Hello,

We sell home appliances online under our own brand and want to add a robot vacuum cleaner with a dock that empties and charges it. It should also wipe hard floors. We expect to sell 60,000 a year. It is a mid-priced product, so cost matters a great deal, but a return costs us more than a slightly dearer part.

Our buyers live in flats with low furniture. The robot must clean under a 90 mm gap and pass between chair legs 360 mm apart. It should cross 12 mm door thresholds, clean along walls and not drive down the stairs. The dock stands in a hallway, so closed and without the robot it may take at most 300 mm of width, 360 mm of depth and 360 mm of height.

A charge should last 2.5 hours at the gentlest setting, with no more than 28 W drawn in cleaning, and the robot should be ready again within 8 hours. Our service benches work with 14.4 V packs, so please keep to that voltage. Shoppers compare suction, and we need at least 2,000 Pa. The robot should carry 0.25 litres of dust and 0.15 litres of water, and must not leave a puddle where it parks.

Many buyers have allergies. They should deal with the dust only once a month, at about 40 ml a day, and without a cloud of it. Hair must come out of the brushes without tools. A worn battery may need a screwdriver.

Everything travels in one parcel of at most 7 kg before packaging, and must pass ISTA 3A in its carton. It plugs into European 230 V two-pole sockets and must meet IEC 60335-2-2.

Regards,
Product manager

---

**A robot under 90 mm, a dock narrower than the robot**

Two sizes rule the layout: 90 mm under the furniture and 300 mm of dock width. A useful round robot is wider than the dock may be, so the dock can't swallow it. I let only the robot's rear enter a recess about 215 mm wide, and a low ramp carries the wheels.

For finding the way, a laser turret is the obvious choice. The body comes to 77 mm, which leaves 13 mm, and a spinning scanner needs about 20 mm. Sunk into the roof, it could not see out. I use a gyroscope, wheel encoders and seven infrared pairs behind a dark window in the bumper. The paths are less clever, but the robot is lower and cheaper.

The body is 325 mm across. The side brushes turn 133 mm from the centre and their tufts reach 72 mm, so they sweep 42 mm past the rim at 45 degrees, but only 94 + 72 - 162.5 = 3.5 mm past the robot's side. They bend at chair legs.

**Getting the dust out**

An emptying port in the bin's floor would be covered by the mop, whose holder of 126 x 78 mm takes most of that floor. So the port, 26 x 22 mm, goes in the bin's rear wall and the robot parks backwards. A rubber flap, glued along its top, opens under the dock's suction. A foam ring on the dock's nozzle seals round it.

A washable cup in the dock would save the buyer bags, but tipping it out makes the cloud that the brief forbids. I choose a bag. The riser ends high inside it, at 275 mm, because dirt above the mouth falls back. Below the mouth there are about 152 cm² x 9.2 cm = 1.4 litres, against 30 x 40 ml = 1.2 litres. Two rubber lips close the bag as it is pulled off.

The dock's blower is a bought 800 W universal motor unit. It weighs 0.9 kg and is the parcel's worst passenger: at 50 g it pushes with 0.9 x 9.81 x 50 = 440 N. It stands in a rubber cup inside a glass-filled nylon case on three screws, and a rubber collar squeezed under the upper shell holds it down.

**Wheels that climb and drop**

Rigid wheels lose grip as soon as the belly rides on a threshold. Each wheel therefore sits on a swinging gearbox that drops 26 degrees, or 57 x sin 26° = 25 mm.

The ratio is (50/13)³ = 57. Two stages would need a gear of 98 teeth, 59 mm across at module 0.6, nearly the whole inside height. Three stages keep every gear under 31 mm, and their row of centres, 3 x 18.9 = 56.7 mm, is the suspension arm.

The motor gives 4.5 mN m. Times 57, at about 80% efficiency, that is 0.2 N m at the wheel. Climbing out of its parking dip takes 9.8 N x 34 mm x sin 18° = 0.10 N m. A 12 mm edge takes 9.8 x 34 x sin 50° = 0.26 N m, above the rating but below the 0.4 N m peak. Grip is the doubt there, so the tyre is soft TPE with two rows of treads. The chassis rim slopes at about 45 degrees to ride up.

An 18 N spring pulls 26 mm above the pivot: 18 x 26 / 56.7 = 8.3 N at the tyre. The arm's own weight adds a little. By estimate a tyre carries 9.8 N, so the robot stands on its upper stops. A 22 N spring would push with 10 N and lift the charging pads off the dock. For knocks I allow ten times the wheel load, 100 N.

**Cleaning parts**

The roller is 38.6 mm across its blades and 140 mm long. Its deck floats on two skids, so the blades reach 0.8 mm into the floor on carpet and tile alike. A rubber bellows joins the moving deck to the bin. The roller motor gives 8 mN m x 7.8 x 0.8 = 0.05 N m, and each side brush gets 1.3 x 31.4 x 0.75 = 0.03 N m.

The tank is about 4.0 x 9.2 x 5.5 cm, or 0.2 litres. Open wicks would drip all night in the dock. I seal the tank and let a small pump feed it air, so water passes only while the pump runs.

**Energy**

Four 18650 cells of 3.2 Ah give 14.4 x 3.2 = 46 Wh. If the lowest setting is held to 18 W, that lasts 2.56 hours. Cells of 2.6 Ah would stop at 2.1. The dock gives 19 V x 0.6 A = 11.4 W, so a charge takes at least 4 hours. The pads alone feed the charger, so a flat pack can wake up. Rails lead the tyres to within about 1 mm, which keeps an 11 mm contact on its 16 mm pad.

**Making 60,000 a year**

This volume pays for steel moulds, so nearly every housing is moulded and drafted by 0.6 degrees. The chassis is PC-ABS V0 and the dock shells ABS V0, because they surround the battery and the mains. Ordinary covers are ABS, and the bin is PC, so that its level shows. Most gears are acetal and the motor pinions PA6. Axles are headed from wire, contacts and pads are stamped, and seals are cut from foam sheet. The roller core is sawn from an extruded profile. Motors, blowers, bushes, battery, bag, fine filter, glass top and its film are bought.

**Leads, assembly and service**

Leads run round the wheel housings, outside the air path. They have slack at the swinging arms and the deck, and a loop lets the battery out to be unplugged. The charging lead has a three-way plug, so it can't go into the roller's two-way socket.

The gearboxes are built first. Caster, deck, wheels and brush drives go into the chassis. Then come the blower, main board, bin, top shell and bumper, and last the battery and roller. Each wheel spring is hooked on through a window after its housing is screwed down. The dock is built upwards from its lower shell.

The roller guard, side brushes and bin lid snap off by hand. The battery door has two screws.

**Check against the brief**

- Height under furniture: met, 78 mm with the key rocked and the robot level.
- Chair legs: met, 325 mm against 360; only soft tufts stand out.
- Along walls: to be tested; the tufts reach only 3.5 mm past the side, so the robot must keep that close.
- Dock: met, 272 x 326 x 327 mm against 300 x 360 x 360, measured over the hinge tails and the ramp.
- Mass: not shown; 6 kg is a budget against 7 kg, and the pieces must be added up.
- Voltage: met, 14.4 V.
- Socket: met, a two-pin CEE 7/17 plug.
- Run time: to be tested. New cells at 18 W give 2.56 hours on paper, with almost no margin, so the setting must draw less or the cells hold more. At 28 W it is 1.6 hours.
- 28 W: to be tested. The blower takes 17 W, which leaves 11 W for everything else, so wheels and brushes must run well below their rated torque.
- Charging in 8 hours: to be tested; 4 hours plus losses.
- Suction: the blower's rating is 2,600 Pa against 2,000; the figure at the floor isn't shown and is to be tested.
- Dust and water: 0.33 litres by estimate against 0.25, to be measured, and 0.2 litres against 0.15, met.
- Monthly emptying: met on paper, 1.4 litres; whether the bag lets out dust as it is changed is to be tested.
- No puddle: to be tested.
- Wiping: to be tested; the cloth reaches 0.6 mm into the floor.
- Thresholds: to be tested, for grip; from rest a smooth tyre would need a friction of tan 50° = 1.2, so the treads must hook the edge.
- Stairs: to be tested. Three drop sensors cover the front and sides but not the rear, so the robot may only reverse over floor that it has just crossed.
- Hair and battery: met; the brushes come out by hand, the battery after two screws.
- ISTA 3A and IEC 60335-2-2: to be tested.
- Cost: not costed; pieces and moulds must be priced.

**Weak spots still open**

The 3 mm toughened glass top resists scratches but is the likeliest shipping damage, so the carton must keep blows off it. A bare disc could shed pieces that cut whoever unpacks the robot, so a self-adhesive film, 0.1 mm thick, covers its whole back and holds them. It goes on before the disc is stuck to the top shell. Polycarbonate would not break, but it is about 0.24 kg lighter, and the tyres need that weight for grip. With the mop on, a full tank and wet tyres, there is almost no grip to spare at the foot of the ramp, which must get a rougher face. With a full tank and bin but no mop, the robot sits back on its tail, so weight must move forward, unless the client agrees that the tank is emptied for dry cleaning. The plugs for the main switch and the blower are alike, and only their short leads keep them apart, so one needs another number of ways. The blower's speed line has no pull-down of its own while the controller resets; the main board needs one.

design.py (build123d, millimetres) builds the pieces and their assembly, and ends with product, the parts list, where each made piece names the folder of its shop programs. Its other words: bodies: what moves as one, the first standing still; joins: how the copies of a body hold; joints: a tree, each at 0 in the pose drawn; stops: copies that meet at the end of a range; couples: gears, screws, belts and cables; springs: their two ends; cables: drawn only; order: each copy with the way it comes from, and how far; show: about six seconds of the product at work; bends: pressed aside as the other moves; limbs: a latch, tab or flap that bends as part of its piece; yearly: how many are made in a year; spec: the ratings, loads, sizes and flows of such a product; drives: what moves each axis. Part 1 of 4:

FILE: design.py
"""Slim robot vacuum, parked rear first on the ramp of its self-emptying dock."""

import functools
import math

from build123d import *


# ---------------------------------------------------------------- general
WALL, DRAFT = 2.0, 0.6
LEAN = math.tan(math.radians(DRAFT))
PILOT, CLEAR, BOSS = 2.3, 3.2, 6.0  # for thread-forming screws 2.9
SMALL_PILOT, SMALL_CLEAR, SMALL_BOSS = 1.75, 2.5, 4.8  # for thread-forming screws 2.2
PIN, PIN_BORE, PIN_SEAT = 2.0, 2.2, 1.97  # ISO 2338 gear pins
SIDES = (1, -1)

# ---------------------------------------------------------------- robot: origin on its floor plane under its centre, front at -y
RADIUS, HEIGHT, TILT = 162.5, 77.0, 3.0
FLOOR, FLOOR_T, FLAT_R, DISH_R, FLANGE_Z = 9.0, 3.0, 132.4, 146.0, 22.4  # underside
FLOOR_TOP, FLANGE_TOP = FLOOR + FLOOR_T, FLANGE_Z + WALL
FLANGE_FRONT_R, FLANGE_REAR_R = 154.5, 157.6
FLOOR_RIB_Z, FLOOR_RIBS = 21.0, [(38, 90.4, -75, -73.4), (38, 90.4, -57.5, -55.9), (18.5, 63, -117.6, -116), (0, 46, -22, -20.4), (30, 31.6, -51, -21), (54, 55.6, -117, -57), (31, 90.4, 45.8, 47.4), (117.2, 118.8, 38, 78)]
CHANNEL, CHANNEL_Z = (97.0, 118.0, 33.0, 112.0), 13.5  # behind each wheel, so that the floor passes over the dock's rails
RIM_Z, SHOULDER_Z, RING_Z, RING_R, CROWN_R = 22.0, 73.0, 76.5, 147.0, 152.0
ROOF, ROOF_TOP, ROOF_R = 72.0, 74.0, 149.0
SKIRT_R, SPLIT = 160.3, 2.0
PLATE_R, FILM_T = 142.5, 0.1  # the film holds the pieces if the glass breaks
KEY_Y, KEY_D, BEZEL_D, KEY_GROOVE, KEY_POSTS = -83.0, 35.0, 40.0, 24.0, [(25, -83), (-25, -83)]
LAMP_Y, LAMP_D, KEY_STEM, KEY_PIVOT, KEY_ROCK, KEY_PLUG = -121.0, 8.0, 10.0, 12.5, 2.0, (-26.5, -73.0)
KEY_BOARD_Z, KEY_BOARD_HOLES = 65.4, [*KEY_POSTS, (14, -121)]
GROOVES = [(67, 26, 98, 1.0), (59, 32, 98, 1.2), (53.5, 15, 98, 1.2), (48.5, 14, 98, 1.2)]  # z, from y, to y, width
VENT_SLOTS = [(43, 15, 98), (37, 29, 98)]
VENT_SLOT_W, VENT_SLOT_L, VENT_WEB = 3.0, 14.0, 3.0
SHELL_SCREWS = [(s * x, y) for x, y in ((36, -130), (124, -70), (140, 14), (106, 97)) for s in SIDES]
SHELL_TUBE_Z = 58.0

BUMPER_R, BUMPER_WALL, BUMPER_TRAVEL, RIB_Z, RIB_H, RIB_END = 161.3, 2.9, 3.0, 32.0, 1.6, -14.0
WINDOW_Z0, WINDOW_Z1, WINDOW_END, WINDOW_T = 37.0, 60.0, -20.0, 1.9
EYE_ANGLES, EYE_Z, EYE_SEAT_R = (-75, -50, -25, 0, 25, 50, 75), 49.0, 156.4  # infrared pairs, from straight ahead
STRIP_R, STRIP_SCREW_R, STRIP_ANGLES, STRIP_POST, STRIP_POST_L = 150.5, 156.2, (-78, -40, -10, 10, 40, 78), (150.5, -14.0), 6.0
BUMPER_SPRING_X, BUMPER_SPRING_Z, BUMPER_SPRING_Y, BUMPER_SPRING_L = 50.0, 30.0, -147.5, 13.5
FLAG_X, FLAG_Y, FLAG_Z, BUMP_SENSOR_SCREW_Y = 68.0, -131.0, 29.0, -121.0

# Drive wheels: three spur stages 13:50 of module 0.6 in a swinging case, 57 to 1
WHEEL_D, WHEEL_W, WHEEL_X, HUB_D, TREADS, HUB_TOOTH = 68.0, 16.0, 119.5, 60.0, 22, (3.0, 1.2)
AXLE_Z, AXLE_D, AXLE_END_D, BUSH_D = WHEEL_D / 2, 4.0, 3.6, 8.0
WHEEL_M, WHEEL_PINION, WHEEL_GEAR, SHIFT = 0.6, 13, 50, 0.35
WHEEL_STEP = WHEEL_M * (WHEEL_PINION + WHEEL_GEAR) / 2
ARM, DROP = 3 * WHEEL_STEP, 26.0
CASE_X, CASE_FLOOR, CASE_H, CASE_END_R, CASE_R, COVER_T = 93.0, 1.8, 14.2, 14.4, 18.2, 1.6
WHEEL_LEVELS, WHEEL_FACE, WHEEL_PIN_Z = (2.2, 6.0, 10.2), 3.5, (0.0, 1.0)
CASE_SCREWS = [(k * WHEEL_STEP, s * 15.6) for k in (1.5, 2.5) for s in SIDES]
SLEEVE_D, TRUNNION_D, MOTOR_HOLES = 28.4, 8.0, 17.0
LUG_R, LUG_HALF, SPRING_GAP, SPRING_HOOK, SPRING_D = 26.0, 3.5, 70.0, 3.0, 7.0
SPRING_L = SPRING_GAP + 2 * SPRING_HOOK  # its hooks reach past the faces of lug and housing to their holes
SPRING_X = CASE_X + CASE_H - 1.5
WELL = [(91.5, -72.5), (111, -72.5), (111, -41), (129.5, -41), (129.5, 37), (91.5, 37)]
HOUSING_EARS, HOUSING_TOP = [(135.5, -28), (110, 43), (118.6, -62.5)], 71.6
CAM_R, CAM_LAND, CAM_FLANK, LEVER_TIP, LEVER_ROOT = 16.0, 16.0, 11.0, 5.6, 3.0  # the cam holds the drop switch in for the first 16 degrees of the drop, and frees it at about 22
DROP_SWITCH = (97.0, -ARM - LEVER_TIP, AXLE_Z + CAM_R + 0.85)

# Side brushes: two stages 10:56 of module 0.5, 31 to 1
BRUSH_X, BRUSH_Y, BRUSH_R = 94.0, -94.0, 72.0
BRUSH_M, BRUSH_PINION, BRUSH_GEAR = 0.5, 10, 56
BRUSH_STEP = BRUSH_M * (BRUSH_PINION + BRUSH_GEAR) / 2
BRUSH_CASE_Z, BRUSH_CASE_H, BRUSH_EARS = 24.6, 8.0, [(11, 19.5), (11, -19.5), (-16.5, 0)]
BRUSH_PEG, BRUSH_PEG_TURN, BRUSH_HUB_Z, BRUSH_SHAFT_D, TUFT_R, TUFT_Z = 4.2, 15.0, 3.5, 6.0, 15.0, 5.2
BARB, BARB_Z, TUFT_LIFT, FRONT_TUFTS = 0.45, 4.5, 3.0, (2, 0)  # the floor bends the tufts up that point ahead of the parked robot

# Roller and its floating deck: stages 13:44 and 13:30 of module 0.8, 7.8 to 1
ROLLER_Y, ROLLER_R, ROLLER_X0, ROLLER_L, ROLLER_PEG = 12.0, 18.5, -71.0, 140.0, 6.4
ROLLER_M, ROLLER_PINION, ROLLER_MID, ROLLER_GEAR, ROLLER_SLANT = 0.8, 13, 44, 30, 38.0
ROLLER_STEP = ROLLER_M * (ROLLER_PINION + ROLLER_MID) / 2
ROLLER_SPAN = ROLLER_STEP + ROLLER_M * (ROLLER_PINION + ROLLER_GEAR) / 2
ROLLER_BITE, ROLLER_BUSH, ROLLER_BOSS, ROLLER_KEY, ROLLER_MOTOR_HOLES = 0.8, (10.0, 14.0, 4.0), 18.0, (14.0, 3.0), 16.0  # the blades reach so far into the floor
ROLLER_CASE_H, ROLLER_CASE_SCREWS = 11.4, [(6, 13.5), (6, -13.5), (47, -14.5)]
DECK_X0, DECK_X1, DECK_R, DECK_Z, DECK_LIFT, DECK_SAG = -74.0, 76.0, 22.0, 5.5, 6.5, 2.0
DECK_PIVOT_Y, DECK_PIVOT_Z, DECK_ARM_X, DECK_PIN_D, CAP_X, CAP_SCREW_Y = -32.0, 18.0, 56.0, 4.0, 61.0, -38.0
HOOK_X, HOOK_Z, DECK_STOP_X, GUARD_MOUTH, DECK_TAB_Y = 42.0, 15.0, 40.0, 16.0, 45.0
DECK_TAB_Z = FLOOR_TOP + (DECK_TAB_Y - DECK_PIVOT_Y) * math.tan(math.radians(DECK_SAG))
THROAT_HALF, THROAT_Z0, THROAT_Z1, SPIGOT_Y, THROAT_Y = 25.0, 20.0, 38.0, 39.0, 54.2
THROAT_Z, CUFF_Y, FOLDS, FOLD_PITCH, FOLD_H, FOLD_T = (THROAT_Z0 + THROAT_Z1) / 2, 34.6, 3, 5.0, 4.3, 0.8

# Caster, battery, sensors and board
CASTER_Y, CASTER_TRAIL, CASTER_D, CASTER_W, CASTER_WELL_R, CASTER_ROOF, STEM_D, STEM_TOP = -116.0, 6.0, 20.0, 14.0, 17.5, 26.0, 5.6, 38.0
SKID_Z = 4.0
BATTERY_Y, BATTERY, DOOR_SCREW_X = -72.5, (70.0, 37.0, 37.0), 43.0
BATTERY_ROOF = FLOOR_TOP + BATTERY[2] + 0.6
MAIN_BOARD_Z, MAIN_BOARD, BOARD_T = 56.0, (-62.0, 62.0, -116.0, -42.0), 1.6
MAIN_BOARD_HOLES = [(s * 32, y) for s in SIDES for y in (-87, -58)]
PLUGS = {"battery": (0, -47), "charge": (13.5, -47), "switch": (-15.5, -47), "roller": (-26.5, -47), "blower": (34, -47), "homing": (-36, -47), "keys": (-41, -60), "pump": (-37, -69), "bumper": (57, -106), "front cliff": (-57, -106),
         **{f"{hand} {name}": (s * 57, y) for hand, s in (("left", 1), ("right", -1)) for name, y in (("wheel", -54), ("side brush", -68), ("bumper", -79), ("cliff", -90))}}
CHARGE_PIN_X = 2.5  # the charging leads take the outer ways of a three-way JST XH plug
EYE_BOARD, EYE_T, EYE_X = (20.0, 11.0), 1.0, 4.5  # emitter and receiver stand so far to each side of a light wall
CLIFFS, CLIFF_Z, PANE_Z, PANE = [(0, -141.5), (127.5, -51), (-127.5, -51)], 29.0, 25.0, (6.6, 6.8, 1.0)
# Beacon and homing board face each other on one line. Each has two eyes behind one narrow window, so that each eye serves the far side and both serve the line itself
CARD, CARD_EYE_X, MASK_W, HOMING_X, HOMING_Y, HOMING_Z, SIGHT = (18.0, 14.0), 4.0, 8.6, -86.0, 101.0, 50.0, (22.0, 10.0)
PAD_X, PAD_Y, PAD_Z, PAD_SIZE, PAD_T = 88.0, 72.0, 8.9, (16.0, 22.0), 0.4
MAIN_SWITCH, MAIN_SWITCH_Z, ROCKER = (-107.5, 62.0), 19.0, (13.0, 19.2)
PUMP_X, PUMP_Y, PUMP_Z, PUMP_HEAD, PUMP_MOTOR, VALVE_D = -45.0, 43.4, 63.0, (15.0, 17.6, 7.2), (12.0, 22.0), 6.0

# Bin with water tank
BIN_Y, BIN_HALF, WING_Y, WING_X, BIN_R, BIN_Z, BIN_TOP = 56.0, 70.0, 118.5, 104.0, 160.0, 12.1, 69.6
TANK_X, FILTER_X, FILTER_Y, LID_GAP, SPONGE_T, FILTER_T, FILTER_SEAL_T = -27.5, 35.0, 113.0, 2.35, 6.0, 15.0, 4.0
PORT_X, PORT_Y, PORT_Z, PORT, PORT_WELL, CHUTE_Y = 42.0, 140.0, 37.0, (26.0, 22.0), (14.0, 84.0, 64.0), 117.0
LID_SNAPS, LID_SNAP_W, LID_SNAP_L, LID_BARB = [(5, BIN_Y + 2.8, 270), (-12, 139, 90), (BIN_HALF - 4, 120.5, 0), (TANK_X + 3.5, 106, 180)], 8.0, 10.0, 0.7
LATCH_Y, LATCH_HALF, LATCH_Z, LATCH_TRAVEL, LATCH_SEAT_Z = 151.0, 11.0, 50.0, 2.6, 36.0
LID_GRIP, FINGER_WELL = (12.0, 122.0), (14.0, 18.0, 8.0)
FILLER, WICKS, WICK_D, WICK_L = (-48.0, 126.0), [(-48, 88), (-48, 114)], 6.0, 10.0
FILLER_WELL, FILLER_SINK, PLUG_FLANGE, PLUG_TAB = (19.0, 20.0), 1.6, (18.0, 1.4), (8.0, 16.0)
MOP, MOP_Z, MOP_SKI, MOP_PEGS, MOP_PEG, MOP_MAGNETS = (-63.0, 63.0, 62.0, 140.0), 3.0, 12.0, [(-16, 100), (23, 100)], (4.0, 5.0), [(3.5, 88), (3.5, 114)]
CLOTH_T, TAPE, TAPE_PROUD, TAPES_Y = 3.0, (110.0, 7.0, 1.5), 0.6, (78.0, 124.0)
BLOWER_Y, BLOWER_Z, BLOWER_X, BLOWER_D, BLOWER_W, BLOWER_PLATE_X = 84.0, 43.0, 78.0, 54.0, 19.0, 73.0
BLOWER_EARS = [(31.5 * math.cos(math.radians(a)), 31.5 * math.sin(math.radians(a))) for a in (48, -48, 135)]
BLOWER_MOUTH, BLOWER_SEAL_T, DUCT_R = (-34.0, -18.0, -12.0, 6.0), 4.4, 150.0  # the duct ends short of the grille, so that all its slots vent

# ---------------------------------------------------------------- dock: in the product's frame
DOCK_Y, OVAL_A, OVAL_B, OVAL_R, OVAL_Z = 192.0, 134.5, 80.5, 75.5, 200.0  # the oval's sizes hold at the height OVAL_Z
DOCK_WALL, FOOT_H, HEEL_Z, SEAM_Z, LID_Z, DOCK_H = 3.0, 3.0, 10.0, 161.0, 319.5, 327.0
NICHE_HALF, NICHE_Z, NICHE_Y, NICHE_R, NICHE_CORNER, NICHE_RISE, PANEL_T = 107.5, 115.0, 166.0, 240.0, 8.0, 11.0, 1.8
BAND_Z0, BAND_Z1, BAND_HALF, BAND_T = 50.5, 81.5, 52.0, 1.3
VENT_Z, VENT_ROWS, VENT_RISE, VENT_ANGLE, VENT_D = 125.0, (13, 14, 15, 14, 15, 14, 15, 14, 13), 4.5, 3.8, 2.4
LED_Z = 127.5
BEACON_Y, BEACON_Z = 167.0, 58.0  # behind the panel
GRIP_HALF, GRIP_H, GRIP_DEPTH = 31.0, 8.5, 9.0
HINGE_Y, HINGE_Z, KNUCKLE_D, KNUCKLES, LID_OPEN = 277.8, 319.8, 7.0, (4.0, 24.0, 44.0), 100.0
RAMP_HALF, RAMP_FRONT, RAMP_T, CHEEK_Z, CHEEK_SLOPE, CHEEK_END = 129.5, -40.0, 4.0, 39.0, 0.5, 189.0
TONGUE_X, TONGUE_Y, TONGUE_Z, CONTACT_Y, CONTACT_T, CONTACT_GUARD = 80.0, 170.0, 16.0, 35.0, 0.3, 3.0
LEAD_HOLE = (TONGUE_X, TONGUE_Y - 7.5), 7.0, 5.4  # passes the plug of the charging leads
RAIL_Z, RAIL_PLAY, RAIL_FLARE, RAIL_Y = 12.2, 1.0, 5.5, (-38.0, -14.0, 24.0)  # the rails lead the tyres by their inner faces
DIP_ANGLE, DIP_LIP, DIP_CHOCK = 18.0, 1.9, 3.1  # each wheel parks between two flanks
DOCK_TUBES, DOCK_TUBE_Z = [(106, 167), (-106, 167), (0, 250)], 153.0
DOCK_FEET = [(s * 84, y) for s in SIDES for y in (192, 242)]
RISER_Y, RISER, RISER_Z0, RISER_Z1, NOZZLE_Z, NOZZLE, NOZZLE_Y = 190.0, (54.0, 32.0), 30.0, 275.0, 52.3, (44.0, 36.0), 143.6
RISER_SPIGOT, NOZZLE_LIP, PORT_SEAL = 5.0, 0.9, (48.0, 41.0, 5.0)
FAN_X, FAN_Y, FAN_D, FAN_Z0, FAN_Z1, FAN_CASE_Z, FAN_CASE_T = -57.0, 214.0, 84.0, 46.0, 152.0, 30.0, 2.6
GRILLE_R, GRILLE_SLOT, GRILLE_PITCH = 29.0, 2.4, 4.4  # too narrow for a test pin
FAN_CASE_SCREWS = [(35 * math.cos(math.radians(a)), 35 * math.sin(math.radians(a))) for a in (30, 150, 270)]
DOCK_BOARD_Z, DOCK_BOARD = 14.0, [(10, 209), (122, 209), (104, 242), (88, 253.5), (66, 261.5), (10, 261.5)]
DOCK_BOARD_HOLES = [(15, 214), (110, 214), (15, 256.5), (68, 253.5)]
DOCK_PLUGS = {"mains": (20, 243), "motor": (20, 226), "charge": (100, 216), "front": (86, 214), "bag": (106, 227)}
CORD_X, CORD_Y, CORD_Z, PLUG_AT = 30.0, 270.3, 48.0, (-55.0, 315.0)
BAG_Z, BAG, BAG_SWITCH = 180.0, (-98.0, 98.0, 146.0, 240.0, 300.0), (80.0, 190.0)
CHAMBER_RIBS = [(-140, 140, 136, 137.6), (-140, 140, 160, 161.6), (0, 140, 226, 227.6), (0, 140, 248, 249.6), (-0.8, 0.8, 100, 280), (92, 93.6, 100, 280), (-60.8, -59.2, 100, 161), (40, 41.6, 100, 161), (40, 41.6, 227, 280)]
WALL_RIB_Z, WALL_RIB_T, WALL_RIB_GAP, WALL_RIBS_X, WALL_RIBS_Y = 290.0, 1.2, 4.0, (-60, -30, 0, 30, 60), (167, 192, 217)
MAGNET, MAGNET_AT, LID_RIBS = (6.0, 2.0), (45.0, 121.0), (-75, -45, -15, 15, 45, 75)
BAG_SWITCH_Z, SWITCH_POCKET = BAG_Z - 1.4, (6.0, 13.0)


# ================================================================ sketches
def rect(x0, x1, y0, y1, r=0.0):
    with BuildSketch() as outline:
        with Locations(((x0 + x1) / 2, (y0 + y1) / 2)):
            RectangleRounded(abs(x1 - x0), abs(y1 - y0), r) if r else Rectangle(abs(x1 - x0), abs(y1 - y0))
    return outline.sketch


def about(at, w, h, r=0.0):
    return rect(at[0] - w / 2, at[0] + w / 2, at[1] - h / 2, at[1] + h / 2, r)


def discs(places, d):
    with BuildSketch() as outline:
        with Locations(*places):
            Circle(d / 2)
    return outline.sketch


def disc(d, x=0.0, y=0.0):
    return discs([(x, y)], d)


def slot(a, b, w):
    with BuildSketch() as outline:
        SlotCenterPoint(((a[0] + b[0]) / 2, (a[1] + b[1]) / 2), b, w)
    return outline.sketch


def poly(corners, r=0.0):
    turning = sum(a[0] * b[1] - a[1] * b[0] for a, b in zip(corners, [*corners[1:], corners[0]]))
    with BuildSketch() as outline:
        Polygon(*(corners if turning > 0 else corners[::-1]), align=None)
        if r:
            fillet(outline.vertices(), r)
    return outline.sketch


def grown(sketch, by):
    with BuildSketch() as outline:
        add(sketch)
        offset(amount=by, kind=Kind.INTERSECTION)
    return outline.sketch


def polar(r, angle, at=(0, 0)):
    return at[0] + r * math.cos(math.radians(angle)), at[1] + r * math.sin(math.radians(angle))


def belt(*circles):
    """The outline of a belt round circles (x, y, r), which are given anticlockwise."""
    pairs = list(zip(circles, [*circles[1:], circles[0]]))
    normals = [math.degrees(math.atan2(b[1] - a[1], b[0] - a[0]) - math.acos((a[2] - b[2]) / math.dist(a[:2], b[:2]))) for a, b in pairs]
    with BuildSketch() as outline:
        with BuildLine():
            for k, (a, b) in enumerate(pairs):
                CenterArc(a[:2], a[2], normals[k - 1], (normals[k] - normals[k - 1]) % 360)
                Line(polar(a[2], normals[k], a), polar(b[2], normals[k], b))
        make_face()
    return outline.sketch


def teeth(module, count, shift, phase=0.0):
    """Involute spur teeth of 20 degrees with a backlash of 0.2 modules a pair; phase in pitches."""
    pressure, pitch_r = math.radians(20), module * count / 2
    base, root, tip = pitch_r * math.cos(pressure), pitch_r + module * (shift - 1.25), pitch_r + module * (shift + 0.95)
    involute = lambda angle: math.tan(angle) - angle
    thickness = module * (math.pi / 2 + 2 * shift * math.tan(pressure) - 0.1)
    half = lambda r: math.degrees(thickness / (2 * pitch_r) + involute(pressure) - involute(math.acos(min(base / r, 1))))
    radii, pitch = (root, (root + 1.4 * tip) / 2.4, tip), 360 / count
    edges = []
    for middle in ((k + phase) * pitch for k in range(count)):
        up, down = [polar(r, middle - half(r)) for r in radii], [polar(r, middle + half(r)) for r in radii[::-1]]
        edges += [Edge.make_three_point_arc(*up), Edge.make_line(up[-1], down[0]), Edge.make_three_point_arc(*down), Edge.make_line(down[-1], polar(root, middle + pitch - half(root)))]
    return Face(Wire(edges))


def oval(z, inset=0.0):
    """The dock's plan at a height: two round ends, and a flat arc in front and behind."""
    grow, end_x = (z - OVAL_Z) * LEAN - inset, OVAL_A - OVAL_R
    flat_r = (end_x**2 + OVAL_B**2 - OVAL_R**2) / (2 * (OVAL_B - OVAL_R))
    turn = math.degrees(math.atan2(flat_r - OVAL_B, end_x))
    with BuildSketch() as outline:
        with BuildLine():
            for s in SIDES:
                CenterArc((s * end_x, DOCK_Y), OVAL_R + grow, 90 - s * 90 - turn, 2 * turn)
                CenterArc((0, DOCK_Y - s * (flat_r - OVAL_B)), flat_r + grow, 90 - s * 90 + turn, 180 - 2 * turn)
        make_face()
    return outline.sketch


# ================================================================ features
PLANES = {"Z": (Plane.XY, Vector(0, 0, 1)), "X": (Plane.YZ, Vector(1, 0, 0)), "Y": (Plane.XZ, Vector(0, 1, 0))}


def prism(sketch, start, end, slope=DRAFT, axis="Z"):
    """Sketches extruded along an axis from start to end, narrowing by the draft. Across X a sketch reads (y, z), across Y (x, z)."""
    plane, way = PLANES[axis]
    pull, solids = way * math.copysign(1, end - start), []
    for face in (f for s in (sketch if isinstance(sketch, list) else [sketch]) for f in s.faces()):
        with BuildPart() as feature:
            extrude(Pos(way * start) * plane.location * face, amount=abs(end - start), dir=pull)
            if slope:
                draft([f for f in feature.faces() if abs(f.normal_at().dot(pull)) < 0.5], Plane(way * start, z_dir=pull), slope)
        solids += feature.solids()
    return solids[0] if len(solids) == 1 else solids


def pad(sketch, start, end, slope=DRAFT, axis="Z"):
    add(prism(sketch, start, end, slope, axis))


def pocket(sketch, start, end, slope=DRAFT, axis="Z"):
    add(prism(sketch, start, end, slope, axis), mode=Mode.SUBTRACT)


def plate(sketch, start, end, axis="Z"):
    pad(sketch, start, end, 0, axis)


def pierce(sketch, start, end, axis="Z"):
    pocket(sketch, start, end, 0, axis)


def pilots(places, d, start, end):
    """Cored holes for thread-forming screws, which enter at the start."""
    pocket(discs(places, d + 0.1), start, end)


def turned(profile, at=(0, 0), arc=360, first=0):
    """A profile of (r, z) revolved about the upright through a point."""
    with BuildPart() as feature:
        revolve(Plane.XZ.location * poly(profile), Axis.Z, arc)
    return Pos(*at) * Rot(0, 0, first) * feature.solid()


def mirrored(part, plane=Plane.YZ):
    with BuildPart() as other:
        mirror(part, plane)
    return other.part


def both(places):
    return [(s * x, y) for s in SIDES for x, y in places]


# ================================================================ robot: shell, top and bumper
def coned(r, z):
    """The radius at a height of a wall that has the radius r at the rim."""
    return r - (z - RIM_Z) * LEAN


def bin_mouth():
    return prism(rect(-WING_X - 1.2, WING_X + 1.2, 100, 170), RIM_Z - 1, ROOF)


def make_upper_shell():
    inner = SKIRT_R - WALL
    with BuildPart() as shell:
        plate(disc(2 * ROOF_R), ROOF, ROOF_TOP)
        add(turned([(RING_R - 1, ROOF), (RING_R - 1, ROOF_TOP), (RING_R, RING_Z), (CROWN_R, RING_Z), (coned(SKIRT_R, SHOULDER_Z), SHOULDER_Z), (SKIRT_R, RIM_Z), (inner, RIM_Z),
                    (coned(inner, 71.5), 71.5), (CROWN_R - 0.4, RING_Z - WALL), (ROOF_R + 0.4, RING_Z - WALL), (ROOF_R, ROOF)], arc=180))
        ends = turned([(ROOF_R + 0.7, FLANGE_TOP + 0.4), (inner + 0.5, FLANGE_TOP + 0.4), (inner, 72.5), (CROWN_R, 75.5), (ROOF_R - 1, 75.5), (ROOF_R + 0.05, ROOF + 0.5)], arc=180)
        add(ends & prism(poly([(0, RIM_Z), (SPLIT + WALL - 0.3, RIM_Z), (SPLIT + WALL + 0.3, HEIGHT), (0, HEIGHT)]), -170, 170, 0, "X"))
        gap = prism(poly([(-1, 20), (SPLIT - 0.3, 20), (SPLIT + 0.3, 78), (-1, 78)]), -170, 170, 0, "X")
        add(gap - prism(disc(2 * ROOF_R), ROOF, ROOF_TOP, 0), mode=Mode.SUBTRACT)  # gap to the bumper's ends
        add(bin_mouth(), mode=Mode.SUBTRACT)
        plate(rect(-10, 10, LATCH_Y + 1.8, LATCH_Y + 3.8), ROOF, 74.2)  # catch for the bin's latch
        for s in SIDES:  # exhaust grille
            skin = turned([(SKIRT_R - 0.8, RIM_Z), (165, RIM_Z), (165, 72), (coned(SKIRT_R - 0.8, 72), 72)], arc=60, first=60 - s * 60)
            add([skin & groove for groove in prism([slot((y0, z), (y1, z), w) for z, y0, y1, w in GROOVES], s * 110, s * 165, 0, "X")], mode=Mode.SUBTRACT)
            pitch = VENT_SLOT_L + VENT_WEB
            slots = [slot((y + VENT_SLOT_W / 2, z), (y + VENT_SLOT_L - VENT_SLOT_W / 2, z), VENT_SLOT_W) for z, y0, y1 in VENT_SLOTS for y in range(y0, int(y1 - VENT_SLOT_L) + 1, int(pitch))]
            pierce(slots, s * 110, s * 165, "X")
        add(turned([(KEY_D / 2, ROOF_TOP), (BEZEL_D / 2, ROOF_TOP), (BEZEL_D / 2, HEIGHT - 0.4), (BEZEL_D / 2 - 0.8, HEIGHT + 0.2), (KEY_D / 2, HEIGHT + 0.2)], (0, KEY_Y)))
        pocket(disc(KEY_D + 0.7, 0, KEY_Y), ROOF, HEIGHT + 1)
        pierce(disc(LAMP_D, 0, LAMP_Y), ROOF, ROOF_TOP)
        pad(discs(SHELL_SCREWS, BOSS), ROOF, SHELL_TUBE_Z)
        pilots(SHELL_SCREWS, PILOT, SHELL_TUBE_Z, ROOF)
        pad(discs(KEY_BOARD_HOLES, SMALL_BOSS), ROOF, KEY_BOARD_Z + BOARD_T)
        pilots(KEY_BOARD_HOLES, SMALL_PILOT, KEY_BOARD_Z + BOARD_T, ROOF + 0.8)
        pad(about((DECK_STOP_X, ROLLER_Y - 3), 2.2, 14), ROOF, deck_top_lifted())  # upper stop of the brush deck
        pad([about((BLOWER_PLATE_X + WALL / 2 + s * 1.9, BLOWER_Y), 1.4, 16) for s in SIDES], ROOF, ROOF - 4)  # groove for the blower plate
    return shell.part


def deck_top_lifted():
    lift = math.radians(DECK_LIFT)
    return DECK_PIVOT_Z + (ROLLER_Y - DECK_PIVOT_Y) * math.sin(lift) + (ROLLER_R - DECK_PIVOT_Z) * math.cos(lift) + DECK_R


def top_plate_outline():
    return disc(2 * PLATE_R) - disc(BEZEL_D + 2, 0, KEY_Y) - disc(LAMP_D + 1, 0, LAMP_Y)


def make_top_plate():
    with BuildPart() as glass:
        plate(top_plate_outline(), ROOF_TOP + FILM_T, HEIGHT + FILM_T)
        chamfer(glass.faces().sort_by(Axis.Z)[-1].outer_wire().edges(), 0.8)
    return glass.part


def make_glass_film():
    """It covers the whole back of the glass."""
    with BuildPart() as film:
        plate(top_plate_outline(), ROOF_TOP, ROOF_TOP + FILM_T)
    return film.part


def make_key():
    """One disc for both keys. It rocks about its groove on two legs, two torsion bars centre it, and a stem stands over each switch. Under the disc."""
    seat, top, posts = KEY_BOARD_Z + BOARD_T, HEIGHT + 0.5, [(x, y - KEY_Y) for x, y in KEY_POSTS]
    with BuildPart() as key:
        pad(disc(KEY_D + 0.1), ROOF - 1.6, top, 1)
        fillet(key.edges().sort_by(Axis.Z)[-1], 0.6)
        plate(about((0, 0), 2 * posts[0][0], 1.6), ROOF - 1.6, ROOF - 0.6)
        pocket(disc(KEY_D - 3.2), ROOF - 1.6, top - WALL, 1)
        for end in (seat, ROOF):
            pad(discs(posts, SMALL_BOSS + 3), ROOF - 1, end, 1)
        pocket(discs(posts, SMALL_BOSS + 0.35), seat, ROOF, 1)
        pad(discs([(0, s * KEY_STEM) for s in SIDES], 2.6), top - WALL, seat + 2.7)
        pad([about((s * KEY_PIVOT, 0), 3, 1.6) for s in SIDES], top - WALL, seat + 0.05)
        pierce(slot((-KEY_GROOVE / 2, 0), (KEY_GROOVE / 2, 0), 1.2), top - 0.7, top)
    return key.part


def make_light_guide():
    with BuildPart() as guide:
        add(turned([(0, HEIGHT - 2), (2.2, HEIGHT - 2), (2.4, ROOF - 1.5), (LAMP_D / 2 + 1.5, ROOF - 1.5), (LAMP_D / 2 + 1.5, ROOF), (LAMP_D / 2 - 0.06, ROOF), (LAMP_D / 2 - 0.06, ROOF_TOP),
                    (LAMP_D / 2 - 0.2, HEIGHT), (0, HEIGHT)]))
    return guide.part


def ahead(r, angle):
    return polar(r, angle - 90)


def window_shape(by=0.0):
    band = turned([(coned(BUMPER_R - WINDOW_T, 30), 30), (coned(BUMPER_R + by, 30), 30), (coned(BUMPER_R + by, 65), 65), (coned(BUMPER_R - WINDOW_T, 65), 65)], arc=180, first=180)
    return band & prism(rect(-200, WINDOW_END + by, WINDOW_Z0 - by, WINDOW_Z1 + by, 2.5 + by), -170, 170, 0, "X")


def on_seat(angle, along, depth):
    """A place so far along an infrared board's seat, and so far behind it."""
    return polar(along, angle, ahead(EYE_SEAT_R - depth, angle))


def eye_apertures(angle):
    """One opening for the emitter and one for the receiver; the wall between them reaches from the board to the window."""
    places, width = [on_seat(angle, s * EYE_X, -1.2) for s in SIDES], 2 * EYE_X - 2.6
    if abs(angle) < 45:
        return [prism(about((x, EYE_Z), width * math.cos(math.radians(angle)), 6, 1), -170, y + 4.5, 0, "Y") for x, y in places]
    return [prism(about((y, EYE_Z), width * abs(math.sin(math.radians(angle))), 6, 1), math.copysign(170, angle), x - math.copysign(5.5, angle), 0, "X") for x, y in places]


def eye_pocket(angle):
    """The pocket that locates an infrared board; it opens to the rear."""
    half = EYE_BOARD[0] / 2 + 0.15
    face, back = ([on_seat(angle, s * half, depth) for s in SIDES] for depth in (0, 3))
    return poly([*face, *back[::-1]]) + poly([*face, *((x, y + 14) for x, y in face[::-1])])


def make_bumper():
    inner = BUMPER_R - BUMPER_WALL
    with BuildPart() as bumper:
        add(turned([(inner, RIM_Z), (BUMPER_R, RIM_Z), (coned(BUMPER_R, SHOULDER_Z), SHOULDER_Z), (CROWN_R, RING_Z), (RING_R + 0.8, RING_Z), (RING_R, RING_Z - 0.8), (RING_R, ROOF_TOP + 0.6),
                    (CROWN_R + 0.6, ROOF_TOP + 0.1), (coned(inner, 71), 71)], arc=180, first=180))
        rib_arc = 180 - 2 * math.degrees(math.asin(-RIB_END / RADIUS))
        add(turned([(inner + 1, RIB_Z - 0.3), (RADIUS, RIB_Z), (RADIUS, RIB_Z + RIB_H), (inner + 1, RIB_Z + RIB_H + 0.3)], arc=rib_arc, first=270 - rib_arc / 2))
        pierce(rect(-170, 170, -SPLIT, 5), 20, 80)
        add(window_shape(0.15), mode=Mode.SUBTRACT)
        inside = prism(disc(2 * inner + 0.6), RIM_Z, 70, 0)
        ledge = EYE_SEAT_R - EYE_T
        seat = prism(poly([(-165, EYE_Z - 14), (-inner, EYE_Z - 10), (-ledge, EYE_Z - 7), (-ledge, EYE_Z + 7), (-inner + 0.5, EYE_Z + 10), (-165, EYE_Z + 14)]), -33, 33, 0, "X") & inside
        add([Rot(0, 0, a) * seat for a in EYE_ANGLES])  # seats for the infrared boards
        pierce([eye_pocket(a) for a in EYE_ANGLES], EYE_Z - EYE_BOARD[1] / 2 - 0.15, EYE_Z + EYE_BOARD[1] / 2 + 0.15)
        add([opening for a in EYE_ANGLES for opening in eye_apertures(a)], mode=Mode.SUBTRACT)
        for x, y in (ahead(STRIP_SCREW_R, a) for a in STRIP_ANGLES):  # screw bosses
            boss = prism(belt((x, y, SMALL_BOSS / 2), (x, y - 24, SMALL_BOSS / 2 + 0.5)), RIM_Z, 31, 0) & inside
            add(boss & prism(poly([(y + 4, RIM_Z), (y + 4, 28.6), (y - 28, 29.8), (y - 28, RIM_Z)]), x - 4, x + 4, 0, "X"))
        pilots([ahead(STRIP_SCREW_R, a) for a in STRIP_ANGLES], SMALL_PILOT, RIM_Z, RIM_Z + 5.6)
        for s in SIDES:  # spring seats and sensor flags
            add(prism(disc(8, s * BUMPER_SPRING_X, BUMPER_SPRING_Z), -153, BUMPER_SPRING_Y, 1, "Y") & inside)
            pad(disc(3.8, s * BUMPER_SPRING_X, BUMPER_SPRING_Z), BUMPER_SPRING_Y, BUMPER_SPRING_Y + 5, 2, "Y")
            add(prism(about((s * FLAG_X, FLAG_Z + 6.5), 1.8, 5), -145, FLAG_Y, 1, "Y") & inside)
    return bumper.part


def make_bumper_window():
    with BuildPart() as window:
        add(window_shape())
    return window.part


def make_bumper_strip():
    posts = both([STRIP_POST])
    with BuildPart() as strip:
        add(turned([(STRIP_R, RIM_Z - WALL), (BUMPER_R - 2.5, RIM_Z - WALL), (BUMPER_R - 1.2, RIM_Z - 0.8), (BUMPER_R - 1.2, RIM_Z), (STRIP_R, RIM_Z)], arc=176, first=182))
        plate([about(p, 5.4, STRIP_POST_L + 2, 2) for p in posts], RIM_Z - WALL, RIM_Z)
        plate([about(p, 3, STRIP_POST_L, 1.3) for p in posts], RIM_Z, FLANGE_TOP + 0.4)
        pierce(discs([ahead(STRIP_SCREW_R, a) for a in STRIP_ANGLES], SMALL_CLEAR), RIM_Z - WALL, RIM_Z)
    return strip.part


# ================================================================ dock: shells, lid and ramp
def niche_back(by=0.0):
    """All that lies in front of the recess panel's face, or of a face so far behind it."""
    return prism(disc(2 * (NICHE_R + by + NICHE_Z * LEAN / 2), 0, NICHE_Y - NICHE_R), 0, 140)


def niche_section(by):
    return poly([(-NICHE_HALF - by - 1.2, -30), (NICHE_HALF + by + 1.2, -30), (NICHE_HALF + by - 0.4, NICHE_Z + by), (-NICHE_HALF - by + 0.4, NICHE_Z + by)], NICHE_CORNER + by)


def niche(by=0.0):
    """The room that the robot backs into, with the two pockets for the ramp's tongues."""
    rise = math.radians(NICHE_RISE)
    with BuildPart() as room:
        extrude(Pos(0, DOCK_Y - OVAL_B - 5, 5 * math.tan(rise)) * Plane.XZ.location * niche_section(by), amount=80, dir=(0, math.cos(rise), -math.sin(rise)))
        add(niche_back(PANEL_T + by), mode=Mode.INTERSECT)
        pad([about((s * TONGUE_X, TONGUE_Y - 10), 20 + 2 * by, 36 + 2 * by, 3 + by) for s in SIDES], 0, TONGUE_Z + by)
    return room.part


def tower(inset, z0, z1):
    return prism(oval(z1, inset), z1, z0)


def lower_body(inset):
    """The lower shell's outside, or a face so far inside it."""
    with BuildPart() as body:
        add(tower(inset, HEEL_Z + inset / 2, SEAM_Z + inset))
        pad(oval(HEEL_Z + inset / 2, inset), HEEL_Z + inset / 2, FOOT_H + inset, 55)  # heel
        add(niche(inset), mode=Mode.SUBTRACT)
        pocket(about((PORT_X, RISER_Y), RISER[0] - 3.6 + 2 * inset, RISER[1] - 3.6 + 2 * inset, 2 + inset), 0, RISER_Z0 - DOCK_WALL + inset)  # pedestal of the riser
        pocket(about((PORT_X, RISER_Y), RISER[0] - 9.7 + 2 * inset, RISER[1] - 9.7 + 2 * inset, 0.8 + inset), 0, RISER_Z0 + RISER_SPIGOT - DOCK_WALL + inset)  # its spigot ends level with the nozzle
        pocket(discs(DOCK_TUBES, 13 + 2 * min(inset, WALL)), 0, DOCK_TUBE_Z - DOCK_WALL + inset)  # screw tubes
    return body.part


def band_shape(by=0.0):
    r = lambda z, inset: OVAL_R + (z - OVAL_Z) * LEAN - inset
    band = turned([(r(40, BAND_T), 40), (r(40, -by), 40), (r(90, -by), 90), (r(90, BAND_T), 90)], (OVAL_A - OVAL_R, DOCK_Y), 140, -70)
    return band & prism(rect(DOCK_Y - BAND_HALF - by, DOCK_Y + BAND_HALF + by, BAND_Z0 - by, BAND_Z1 + by, 3 + by), 90, 140, 0, "X")


def vent_holes():
    return [(DOCK_Y + OVAL_R * math.sin(math.radians((k - (count - 1) / 2) * VENT_ANGLE)), VENT_Z + (row - len(VENT_ROWS) // 2) * VENT_RISE) for row, count in enumerate(VENT_ROWS) for k in range(count)]


def card_posts(y):
    """Two posts with a slot between them hold the beacon board, and two the homing board."""
    return [about((HOMING_X + s * (CARD[0] / 2 + 0.3), y), 2.6, 4) for s in SIDES]


def cut_card_slot(y, z):
    pocket(about((HOMING_X, y), CARD[0] + 0.5, EYE_T + 0.45), z + CARD[1] / 2, z - CARD[1] / 2)


def make_dock_lower_shell():
    floor, fan_posts = FOOT_H + DOCK_WALL, [(FAN_X + x, FAN_Y + y) for x, y in FAN_CASE_SCREWS]
    with BuildPart() as shell:
        add(lower_body(0))
        add(lower_body(DOCK_WALL), mode=Mode.SUBTRACT)
        corner = prism(rect(NICHE_HALF + 1.5, NICHE_HALF + 11, 130, 145.5), NICHE_Z - 12, FOOT_H + 1, -DRAFT) & lower_body(DOCK_WALL - 0.6)
        add([corner, corner.mirror(Plane.YZ)])  # blunts the sharp corners beside the recess
        pierce(discs(DOCK_TUBES, CLEAR), DOCK_TUBE_Z - 4, DOCK_TUBE_Z + 1)
        for places, z0, z1 in ((fan_posts, floor, FAN_CASE_Z), (DOCK_BOARD_HOLES, floor, DOCK_BOARD_Z), (both([(TONGUE_X, TONGUE_Y)]), TONGUE_Z + DOCK_WALL, TONGUE_Z + 9)):
            pad(discs(places, BOSS + 0.6), z0 - 0.5, z1)
        posts = [*card_posts(BEACON_Y + EYE_T / 2), about((HOMING_X - 11.5, BEACON_Y + EYE_T / 2), 3, 4)]
        add([post & lower_body(DOCK_WALL / 2) for post in prism(posts, BEACON_Z + CARD[1] / 2, FOOT_H + 1, -DRAFT)])
        pad(rect(HOMING_X - 10, -TONGUE_X - 11, BEACON_Y - 2.3, BEACON_Y + 3.3), FOOT_H + 1, TONGUE_Z + DOCK_WALL)  # joins the outer post to the tongue's pocket
        cut_card_slot(BEACON_Y + EYE_T / 2, BEACON_Z)
        pilots(fan_posts, PILOT, FAN_CASE_Z, FAN_CASE_Z - 16)
        pilots(DOCK_BOARD_HOLES, PILOT, DOCK_BOARD_Z, floor - 0.5)
        pilots(both([(TONGUE_X, TONGUE_Y)]), PILOT, TONGUE_Z, TONGUE_Z + 10)
        pierce(about(*LEAD_HOLE, 1), TONGUE_Z - 1, TONGUE_Z + DOCK_WALL + 0.5)
        pierce(nozzle_section(0.3), 150, NICHE_Y + 6, "Y")
        pierce(about((HOMING_X, BEACON_Z), MASK_W, 8, 1), 145, 160, "Y")  # the beacon's window behind the panel
        pierce(disc(3.1, 0, LED_Z), 105, 120, "Y")
        pierce(disc(10, CORD_X, CORD_Z) & about((CORD_X, CORD_Z), 9, 12), 262, 280, "Y")  # for a strain relief bush 10 x 9
        add([band_shape(0.15), band_shape(0.15).mirror(Plane.YZ)], mode=Mode.SUBTRACT)
        hole = prism(disc(VENT_D), 120, 140, 0, "X")
        add([Pos(shift, y, z) * hole for shift in (0, -260) for y, z in vent_holes()], mode=Mode.SUBTRACT)
    return shell.part


def make_side_strip():
    with BuildPart() as strip:
        add(band_shape())
    return strip.part


def make_recess_panel():
    """Black to the eye, clear to infrared."""
    with BuildPart() as panel:
        add(niche_back(PANEL_T) - niche_back(0))
        add(prism(rect(-NICHE_HALF + 2, NICHE_HALF - 2, TONGUE_Z + 3, NICHE_Z - 14, 9), 130, 175, 0, "Y"), mode=Mode.INTERSECT)
        pierce(nozzle_section(0.3), 150, 175, "Y")
    return panel.part


def grip_section():
    return rect(-GRIP_HALF, GRIP_HALF, LID_Z - GRIP_H, LID_Z + 12, 5)


def finger_scoop():
    front = DOCK_Y - OVAL_B
    return prism(grip_section(), front - 5, front + GRIP_DEPTH, 0, "Y") & prism(rect(-40, 40, front - 5, front + GRIP_DEPTH), LID_Z + 1, LID_Z - 12, 3)

def make_dock_upper_shell():
    floor, fan = SEAM_Z + DOCK_WALL, (FAN_X, FAN_Y)
    with BuildPart() as shell:
        add(tower(0, SEAM_Z, LID_Z))
        chamfer(shell.faces().sort_by(Axis.Z)[0].edges(), 0.6)
        add(tower(DOCK_WALL, floor, LID_Z + 1), mode=Mode.SUBTRACT)
        add(finger_scoop(), mode=Mode.SUBTRACT)
        pad(oval(SEAM_Z, DOCK_WALL + 0.3) - oval(SEAM_Z, DOCK_WALL + 1.9), SEAM_Z, SEAM_Z - 3)  # locating lip
        pad(discs(DOCK_TUBES, BOSS + 0.6), SEAM_Z, DOCK_TUBE_Z)
        pilots(DOCK_TUBES, PILOT, DOCK_TUBE_Z, SEAM_Z + 0.5)
        pad(disc(FAN_D + 3.2, *fan) - disc(FAN_D, *fan), floor, floor + 10)  # seat of the inlet filter
        chords = [(k * GRILLE_PITCH, math.sqrt(GRILLE_R**2 - (k * GRILLE_PITCH) ** 2)) for k in range(-6, 7)]
        pierce([slot((FAN_X + x, FAN_Y + s * GRILLE_SLOT), (FAN_X + x, FAN_Y + s * (y - GRILLE_SLOT / 2)), GRILLE_SLOT) for x, y in chords for s in SIDES], SEAM_Z, floor)
        inside = tower(DOCK_WALL / 2, SEAM_Z + 1, BAG_Z)
        add([rib & inside for rib in prism([rect(*span) for span in CHAMBER_RIBS], BAG_Z - 2, SEAM_Z + 2, -DRAFT)])  # they stiffen the floor against the vacuum
        inside, half = tower(DOCK_WALL / 2, SEAM_Z + 1, LID_Z), WALL_RIB_T / 2
        ribs = [*(rect(x - half, x + half, 100, BAG[2] - WALL_RIB_GAP) for x in WALL_RIBS_X), *(rect(x - half, x + half, BAG[3] + WALL_RIB_GAP, 280) for x in WALL_RIBS_X if x >= 0),
                *(rect(s * (BAG[1] + WALL_RIB_GAP + 1), s * 140, y - half, y + half) for s in SIDES for y in WALL_RIBS_Y)]
        add([rib & inside for rib in prism(ribs, WALL_RIB_Z, SEAM_Z + 2, -DRAFT)])  # they stiffen the walls and keep the bag off them
        pad(riser_section(SEAM_Z, 5), floor, BAG_Z)  # seat of the bag's collar
        pocket(riser_section(SEAM_Z, 2.95), BAG_Z, floor)
        pierce(riser_section(SEAM_Z, 0.3), SEAM_Z, floor)
        pad(about(BAG_SWITCH, 9, 16, 1), floor, BAG_SWITCH_Z - 2.5)  # holder of the bag switch
        pierce(about(BAG_SWITCH, *SWITCH_POCKET), BAG_SWITCH_Z - 6.5, BAG_Z)
        pocket(about(BAG_SWITCH, 4.4, 11.8), SEAM_Z, BAG_SWITCH_Z - 6.4)
        for s in SIDES:
            knuckle = disc(KNUCKLE_D, HINGE_Y, HINGE_Z) + rect(DOCK_Y + OVAL_B - 1, HINGE_Y, HINGE_Z - 3, LID_Z)
            pad(knuckle, s * KNUCKLES[0], s * KNUCKLES[1], 0, "X")
        pierce(disc(2.97, HINGE_Y, HINGE_Z), -50, 50, "X")
    return shell.part


def make_chamber_rim():
    """The frame in the mouth of the bag chamber: it backs the finger recess and carries the lid's seal."""
    front = DOCK_Y - OVAL_B - 5
    with BuildPart() as rim:
        pad(oval(LID_Z, DOCK_WALL + 0.05), LID_Z, LID_Z - GRIP_H - 3)
        pocket(oval(LID_Z - 12, DOCK_WALL + WALL) - rect(-GRIP_HALF - WALL, GRIP_HALF + WALL, front, front + 5 + GRIP_DEPTH + WALL, 4), LID_Z - GRIP_H - 3, LID_Z - WALL)
        add(finger_scoop(), mode=Mode.SUBTRACT)
        pierce(oval(LID_Z, 24), LID_Z - WALL, LID_Z)
        plate(disc(MAGNET[0] + 2.8, *MAGNET_AT), LID_Z - WALL, LID_Z - MAGNET[1] - 1.4)
        pierce(disc(MAGNET[0] + 0.15, *MAGNET_AT), LID_Z, LID_Z - MAGNET[1])
    return rim.part


def make_dock_lid():
    reach, swing, root = 8.0, math.radians(LID_OPEN), DOCK_Y + OVAL_B - 1.6
    wall_y = DOCK_Y + OVAL_B + (HINGE_Z - reach - OVAL_Z) * LEAN - 0.67
    heel = (HINGE_Y - wall_y + reach * math.cos(swing)) / math.sin(swing)  # the tails meet the shell when the lid is open
    with BuildPart() as lid:
        pad(oval(LID_Z), HINGE_Z, DOCK_H)
        fillet(lid.faces().sort_by(Axis.Z)[-1].edges(), 1.2)
        pocket(oval(LID_Z, DOCK_WALL), HINGE_Z, DOCK_H - DOCK_WALL)
        plate(oval(LID_Z, 17.4) - oval(LID_Z, 18.6), LID_Z + 2.8, DOCK_H - DOCK_WALL)  # rib that presses the seal
        pad([about((x, DOCK_Y), 1.8, 200) & oval(LID_Z, 23) for x in LID_RIBS], DOCK_H - DOCK_WALL, HINGE_Z)  # against the vacuum
        pad(disc(MAGNET[0] + 2.8, *MAGNET_AT), DOCK_H - DOCK_WALL, HINGE_Z)
        pierce(disc(MAGNET[0] + 0.15, *MAGNET_AT), HINGE_Z, HINGE_Z + MAGNET[1])
        for s in SIDES:
            knuckle = disc(KNUCKLE_D, HINGE_Y, HINGE_Z) + poly([(root, HINGE_Z), (HINGE_Y, HINGE_Z), (HINGE_Y, HINGE_Z + 3), (root, HINGE_Z + 5.4)]) + rect(HINGE_Y, HINGE_Y + reach, HINGE_Z - heel, HINGE_Z)
            pad(knuckle, s * (KNUCKLES[1] + 0.3), s * KNUCKLES[2], 0, "X")
        pierce(disc(3.25, HINGE_Y, HINGE_Z), -50, 50, "X")
    return lid.part


def ramp_z(y):
    return (y - CASTER_Y - CASTER_TRAIL) * math.tan(math.radians(TILT))


def ramp_slab(top, bottom):
    """What lies between two depths under the ramp's running face."""
    nose = RAMP_FRONT + 12
    return prism(poly([(RAMP_FRONT - 1, max(1.3 - top, -1)), (nose, ramp_z(nose) - top), (200, ramp_z(200) - top), (200, ramp_z(200) - bottom), (nose + 40, ramp_z(nose + 40) - bottom), (nose, min(ramp_z(nose) - bottom, 1.7)),
                       (RAMP_FRONT - 1, min(1.3 - bottom, -1.2))]), -140, 140, 0, "X")


def cheeks(inset):
    end = (OVAL_A - OVAL_R, DOCK_Y)
    top = CHEEK_Z - inset * math.hypot(1, CHEEK_SLOPE)
    cone = turned([(60, 0), (OVAL_R + top / CHEEK_SLOPE, 0), (OVAL_R, top), (60, top)], end, 100, 270)
    plan = poly([(116 + inset, 50), (RAMP_HALF - inset, 50), (RAMP_HALF - inset, 150), (135.2 - inset, 190), (108 + inset, 190), (108 + inset, 134), (116 + inset, 110)])
    cheek = cone & prism(plan, 0, CHEEK_Z + 1)
    return [cheek, cheek.mirror(Plane.YZ)]


def wheel_dips(depth):
    """The two humps that a parked wheel stands between, or what lies so far under their face."""
    lean, r = math.radians(DIP_ANGLE), WHEEL_D / 2
    flank = lambda z: r * math.sin(lean) + (z - r * (1 - math.cos(lean))) / math.tan(lean)
    face = [(-27, -0.5), (-flank(DIP_LIP) - 2, DIP_LIP), (-flank(DIP_LIP), DIP_LIP), (-flank(-0.5), -0.5), (flank(-0.5), -0.5), (flank(DIP_CHOCK), DIP_CHOCK), (flank(DIP_CHOCK) + 3, DIP_CHOCK), (30, -0.5)]
    profile = poly([*((y, z - depth) for y, z in face), (30, -depth - 3), (-27, -depth - 3)])
    return [ROBOT * prism(profile, s * (WHEEL_X - WHEEL_W / 2 - RAIL_PLAY + depth / 2 - 0.5), s * (WHEEL_X + WHEEL_W / 2 - depth / 2), 0, "X") for s in SIDES]


def make_ramp():
    with BuildPart() as ramp:
        add(prism(rect(-RAMP_HALF, RAMP_HALF, RAMP_FRONT, 200, 22), 0, 30) & ramp_slab(0, 30))
        add(cheeks(0))
        add([dip & prism(rect(-RAMP_HALF, RAMP_HALF, RAMP_FRONT, 200, 22), 0, 30) for dip in wheel_dips(0)])
        add([ramp_slab(RAMP_T, 40), *wheel_dips(RAMP_T)], mode=Mode.SUBTRACT)
        x, (nose, knee, end) = WHEEL_X - WHEEL_W / 2 - RAIL_PLAY - 0.1, RAIL_Y
        rails = [poly([(s * u, v) for u, v in ((x - RAIL_FLARE, nose), (x, knee), (x, end), (x - WALL, end), (x - WALL, knee), (x - RAIL_FLARE - WALL, nose))], 0.8) for s in SIDES]
        add([rail & ramp_slab(-30, 1) for rail in prism(rails, RAIL_Z, 0, -DRAFT)])
        guard = poly([(CONTACT_Y - 16, -1), (CONTACT_Y - 4, CONTACT_GUARD), (PAD_Y + 6, CONTACT_GUARD), (PAD_Y + 18, -1)])
        sides = [s * PAD_X + way * (CONTACT_W / 2 + 1.5) for s in SIDES for way in SIDES]
        add([ROBOT * prism(guard, x - 0.9, x + 0.9, 0, "X") for x in sides])  # a foot stops on these ribs before it overbends a contact
        add(cheeks(WALL), mode=Mode.SUBTRACT)
        add(tower(-0.3, -1, 50) - prism(rect(-NICHE_HALF + 0.5, NICHE_HALF - 0.5, 90, NICHE_Y + 1) & disc(2 * NICHE_R, 0, NICHE_Y - NICHE_R), -2, 51, 0), mode=Mode.SUBTRACT)
        pierce([rect(s * NICHE_HALF, s * 140, CHEEK_END, 210) for s in SIDES], 0, 50)  # the cheeks end bluntly, not in a feather edge
        plate([about((s * TONGUE_X, TONGUE_Y - 8), 17, 27, 3) for s in SIDES], TONGUE_Z - 3, TONGUE_Z)
        pierce(discs(both([(TONGUE_X, TONGUE_Y)]), CLEAR) + about(*LEAD_HOLE, 1), TONGUE_Z - 3, TONGUE_Z)
        ribs = [about((x, 55), 1.8, 150) for x in (-104, -60, -20, 20, 60, 104)] + [about((s * WHEEL_X, 10), 1.8, 60) for s in SIDES]
        add([rib & ramp_slab(1, 30) for rib in prism(ribs, 15, 0)])  # ribs that stand on the floor
        add([ROBOT * boss for boss in prism(discs(both([(PAD_X, CONTACT_Y)]), SMALL_BOSS + 0.6), -1, -7.4, 4)])
        pilots([tuple(on_robot(x, y, 0)[:2]) for x, y in both([(PAD_X, CONTACT_Y)])], SMALL_PILOT, 9, -1)
        pierce(discs(both([(PAD_X, CONTACT_Y - 11)]), 4), -1, 12)
        pierce(rect(-140, 140, -60, 210), 0, -30)
    return ramp.part


def riser_section(z, by=0.0):
    less = 2 * ((z - RISER_Z0) * LEAN - by)
    return about((PORT_X, RISER_Y), RISER[0] - less, RISER[1] - less, 4.8 - less / 2)


# The robot's wheels stand on the ramp and its caster on the floor.
ROBOT = Pos(0, CASTER_Y + CASTER_TRAIL, CASTER_D / 2) * Rot(TILT, 0, 0) * Pos(0, -CASTER_Y - CASTER_TRAIL, -CASTER_D / 2)
# The nozzle's mouth leans as the parked robot's bin does.
MOUTH = ROBOT * Pos(PORT_X, NOZZLE_Y, PORT_Z + 2) * Rot(90 - DRAFT, 0, 0)


def on_robot(x, y, z):
    return [round(v, 3) for v in (ROBOT * Pos(x, y, z)).position]


def robot_way(x, y, z):
    return [round(v, 5) for v in (Rot(TILT, 0, 0) * Pos(x, y, z)).position]


# ================================================================ robot: chassis
def dish(t):
    return turned([(0, 0), (0, FLOOR + t * FLOOR_T / WALL), (FLAT_R - 0.6 * t, FLOOR + t * FLOOR_T / WALL), (DISH_R - 0.4 * t, FLANGE_Z + t), (260, FLANGE_Z + t), (260, 0)])


def underside(t):
    """The air under the chassis with its wells and screw tubes, grown by t; by more at the floor and round the battery."""
    deep = t * FLOOR_T / WALL
    with BuildPart() as air:
        add(dish(t))
        pad(about((0, BATTERY_Y), BATTERY[0] + 1.8 + 2 * deep, BATTERY[1] + 1.8 + 2 * deep, 1 + deep), FLOOR, BATTERY_ROOF + deep)
        plate(door_outline(0.3 + t), FLOOR, FLOOR_TOP + t)
        pad(disc(2 * (CASTER_WELL_R + t), 0, CASTER_Y), FLOOR, CASTER_ROOF + t)
        pad(discs(SHELL_SCREWS, 7.6 + 1.4 * t), FLOOR, SHELL_TUBE_Z - WALL + t)
        pad([about(p, EYE_BOARD[0] - 1 + 2 * t, EYE_BOARD[1] - 1 + 2 * t, 0.5 + t) for p in CLIFFS], FLOOR, PANE_Z - WALL + t)
        add(channels(t))
        pad(about(MAIN_SWITCH, ROCKER[0] + 4 + 2 * t, ROCKER[1] + 4 + 2 * t, 1.5 + t), FLOOR, MAIN_SWITCH_Z + t)
    return air.part


def channels(t):
    x0, x1, y0, y1 = CHANNEL
    return prism([rect(s * (x0 - t), s * (x1 + t), y0 - t, y1 + t, 1) for s in SIDES], FLOOR, CHANNEL_Z + t)


def door_outline(by=0.0):
    return about((0, BATTERY_Y), 2 * (DOOR_SCREW_X + 4.5 + by), BATTERY[1] + 5 + 2 * by, 4 + by)


def battery_notch():
    return prism(about((0, BATTERY_Y + BATTERY[1] / 2), 12, 10, 1.5), BATTERY_ROOF + 4, BATTERY_ROOF - 6.5)


def drop_stop_y():
    """The floor's edge that the wheel case meets at the end of its drop."""
    normal = math.radians(270 - DROP) - math.asin((CASE_R - CASE_END_R) / WHEEL_STEP)
    return -ARM + (CASE_END_R - (FLOOR_TOP - AXLE_Z) * math.sin(normal)) / math.cos(normal)


def well_outline(by):
    return grown(poly(WELL, 1.2), by)


def ear_roots():
    """Where the screw bosses of a wheel well, and the ears of its hood, join the wall."""
    return (130, HOUSING_EARS[0][1]), (HOUSING_EARS[1][0], 38), (112, HOUSING_EARS[2][1])


def saddle_pads():
    return [about((CASE_X - 3.3, -ARM), 3.4, SLEEVE_D + 6), about((112.8, -ARM), 3.6, TRUNNION_D + 8)]


def cut_saddles(s):
    pierce(disc(SLEEVE_D, -ARM, AXLE_Z), s * 86, s * CASE_X, "X")
    pierce(disc(TRUNNION_D + 0.4, -ARM, AXLE_Z), s * 110, s * 115.2, "X")


def rib(sketch, top):
    """A wall or boss that stands on the floor; the sketch is its section at the top."""
    return prism(sketch, top, FLOOR + 0.5, -DRAFT) - [dish(WALL / 2), *channels(WALL / 2)]


def brush_posts():
    return both([(BRUSH_X - 2 * BRUSH_STEP + x, BRUSH_Y + y) for x, y in BRUSH_EARS])


def cliff_eyes():
    return [(x + s * EYE_X, y) for x, y in CLIFFS for s in SIDES]
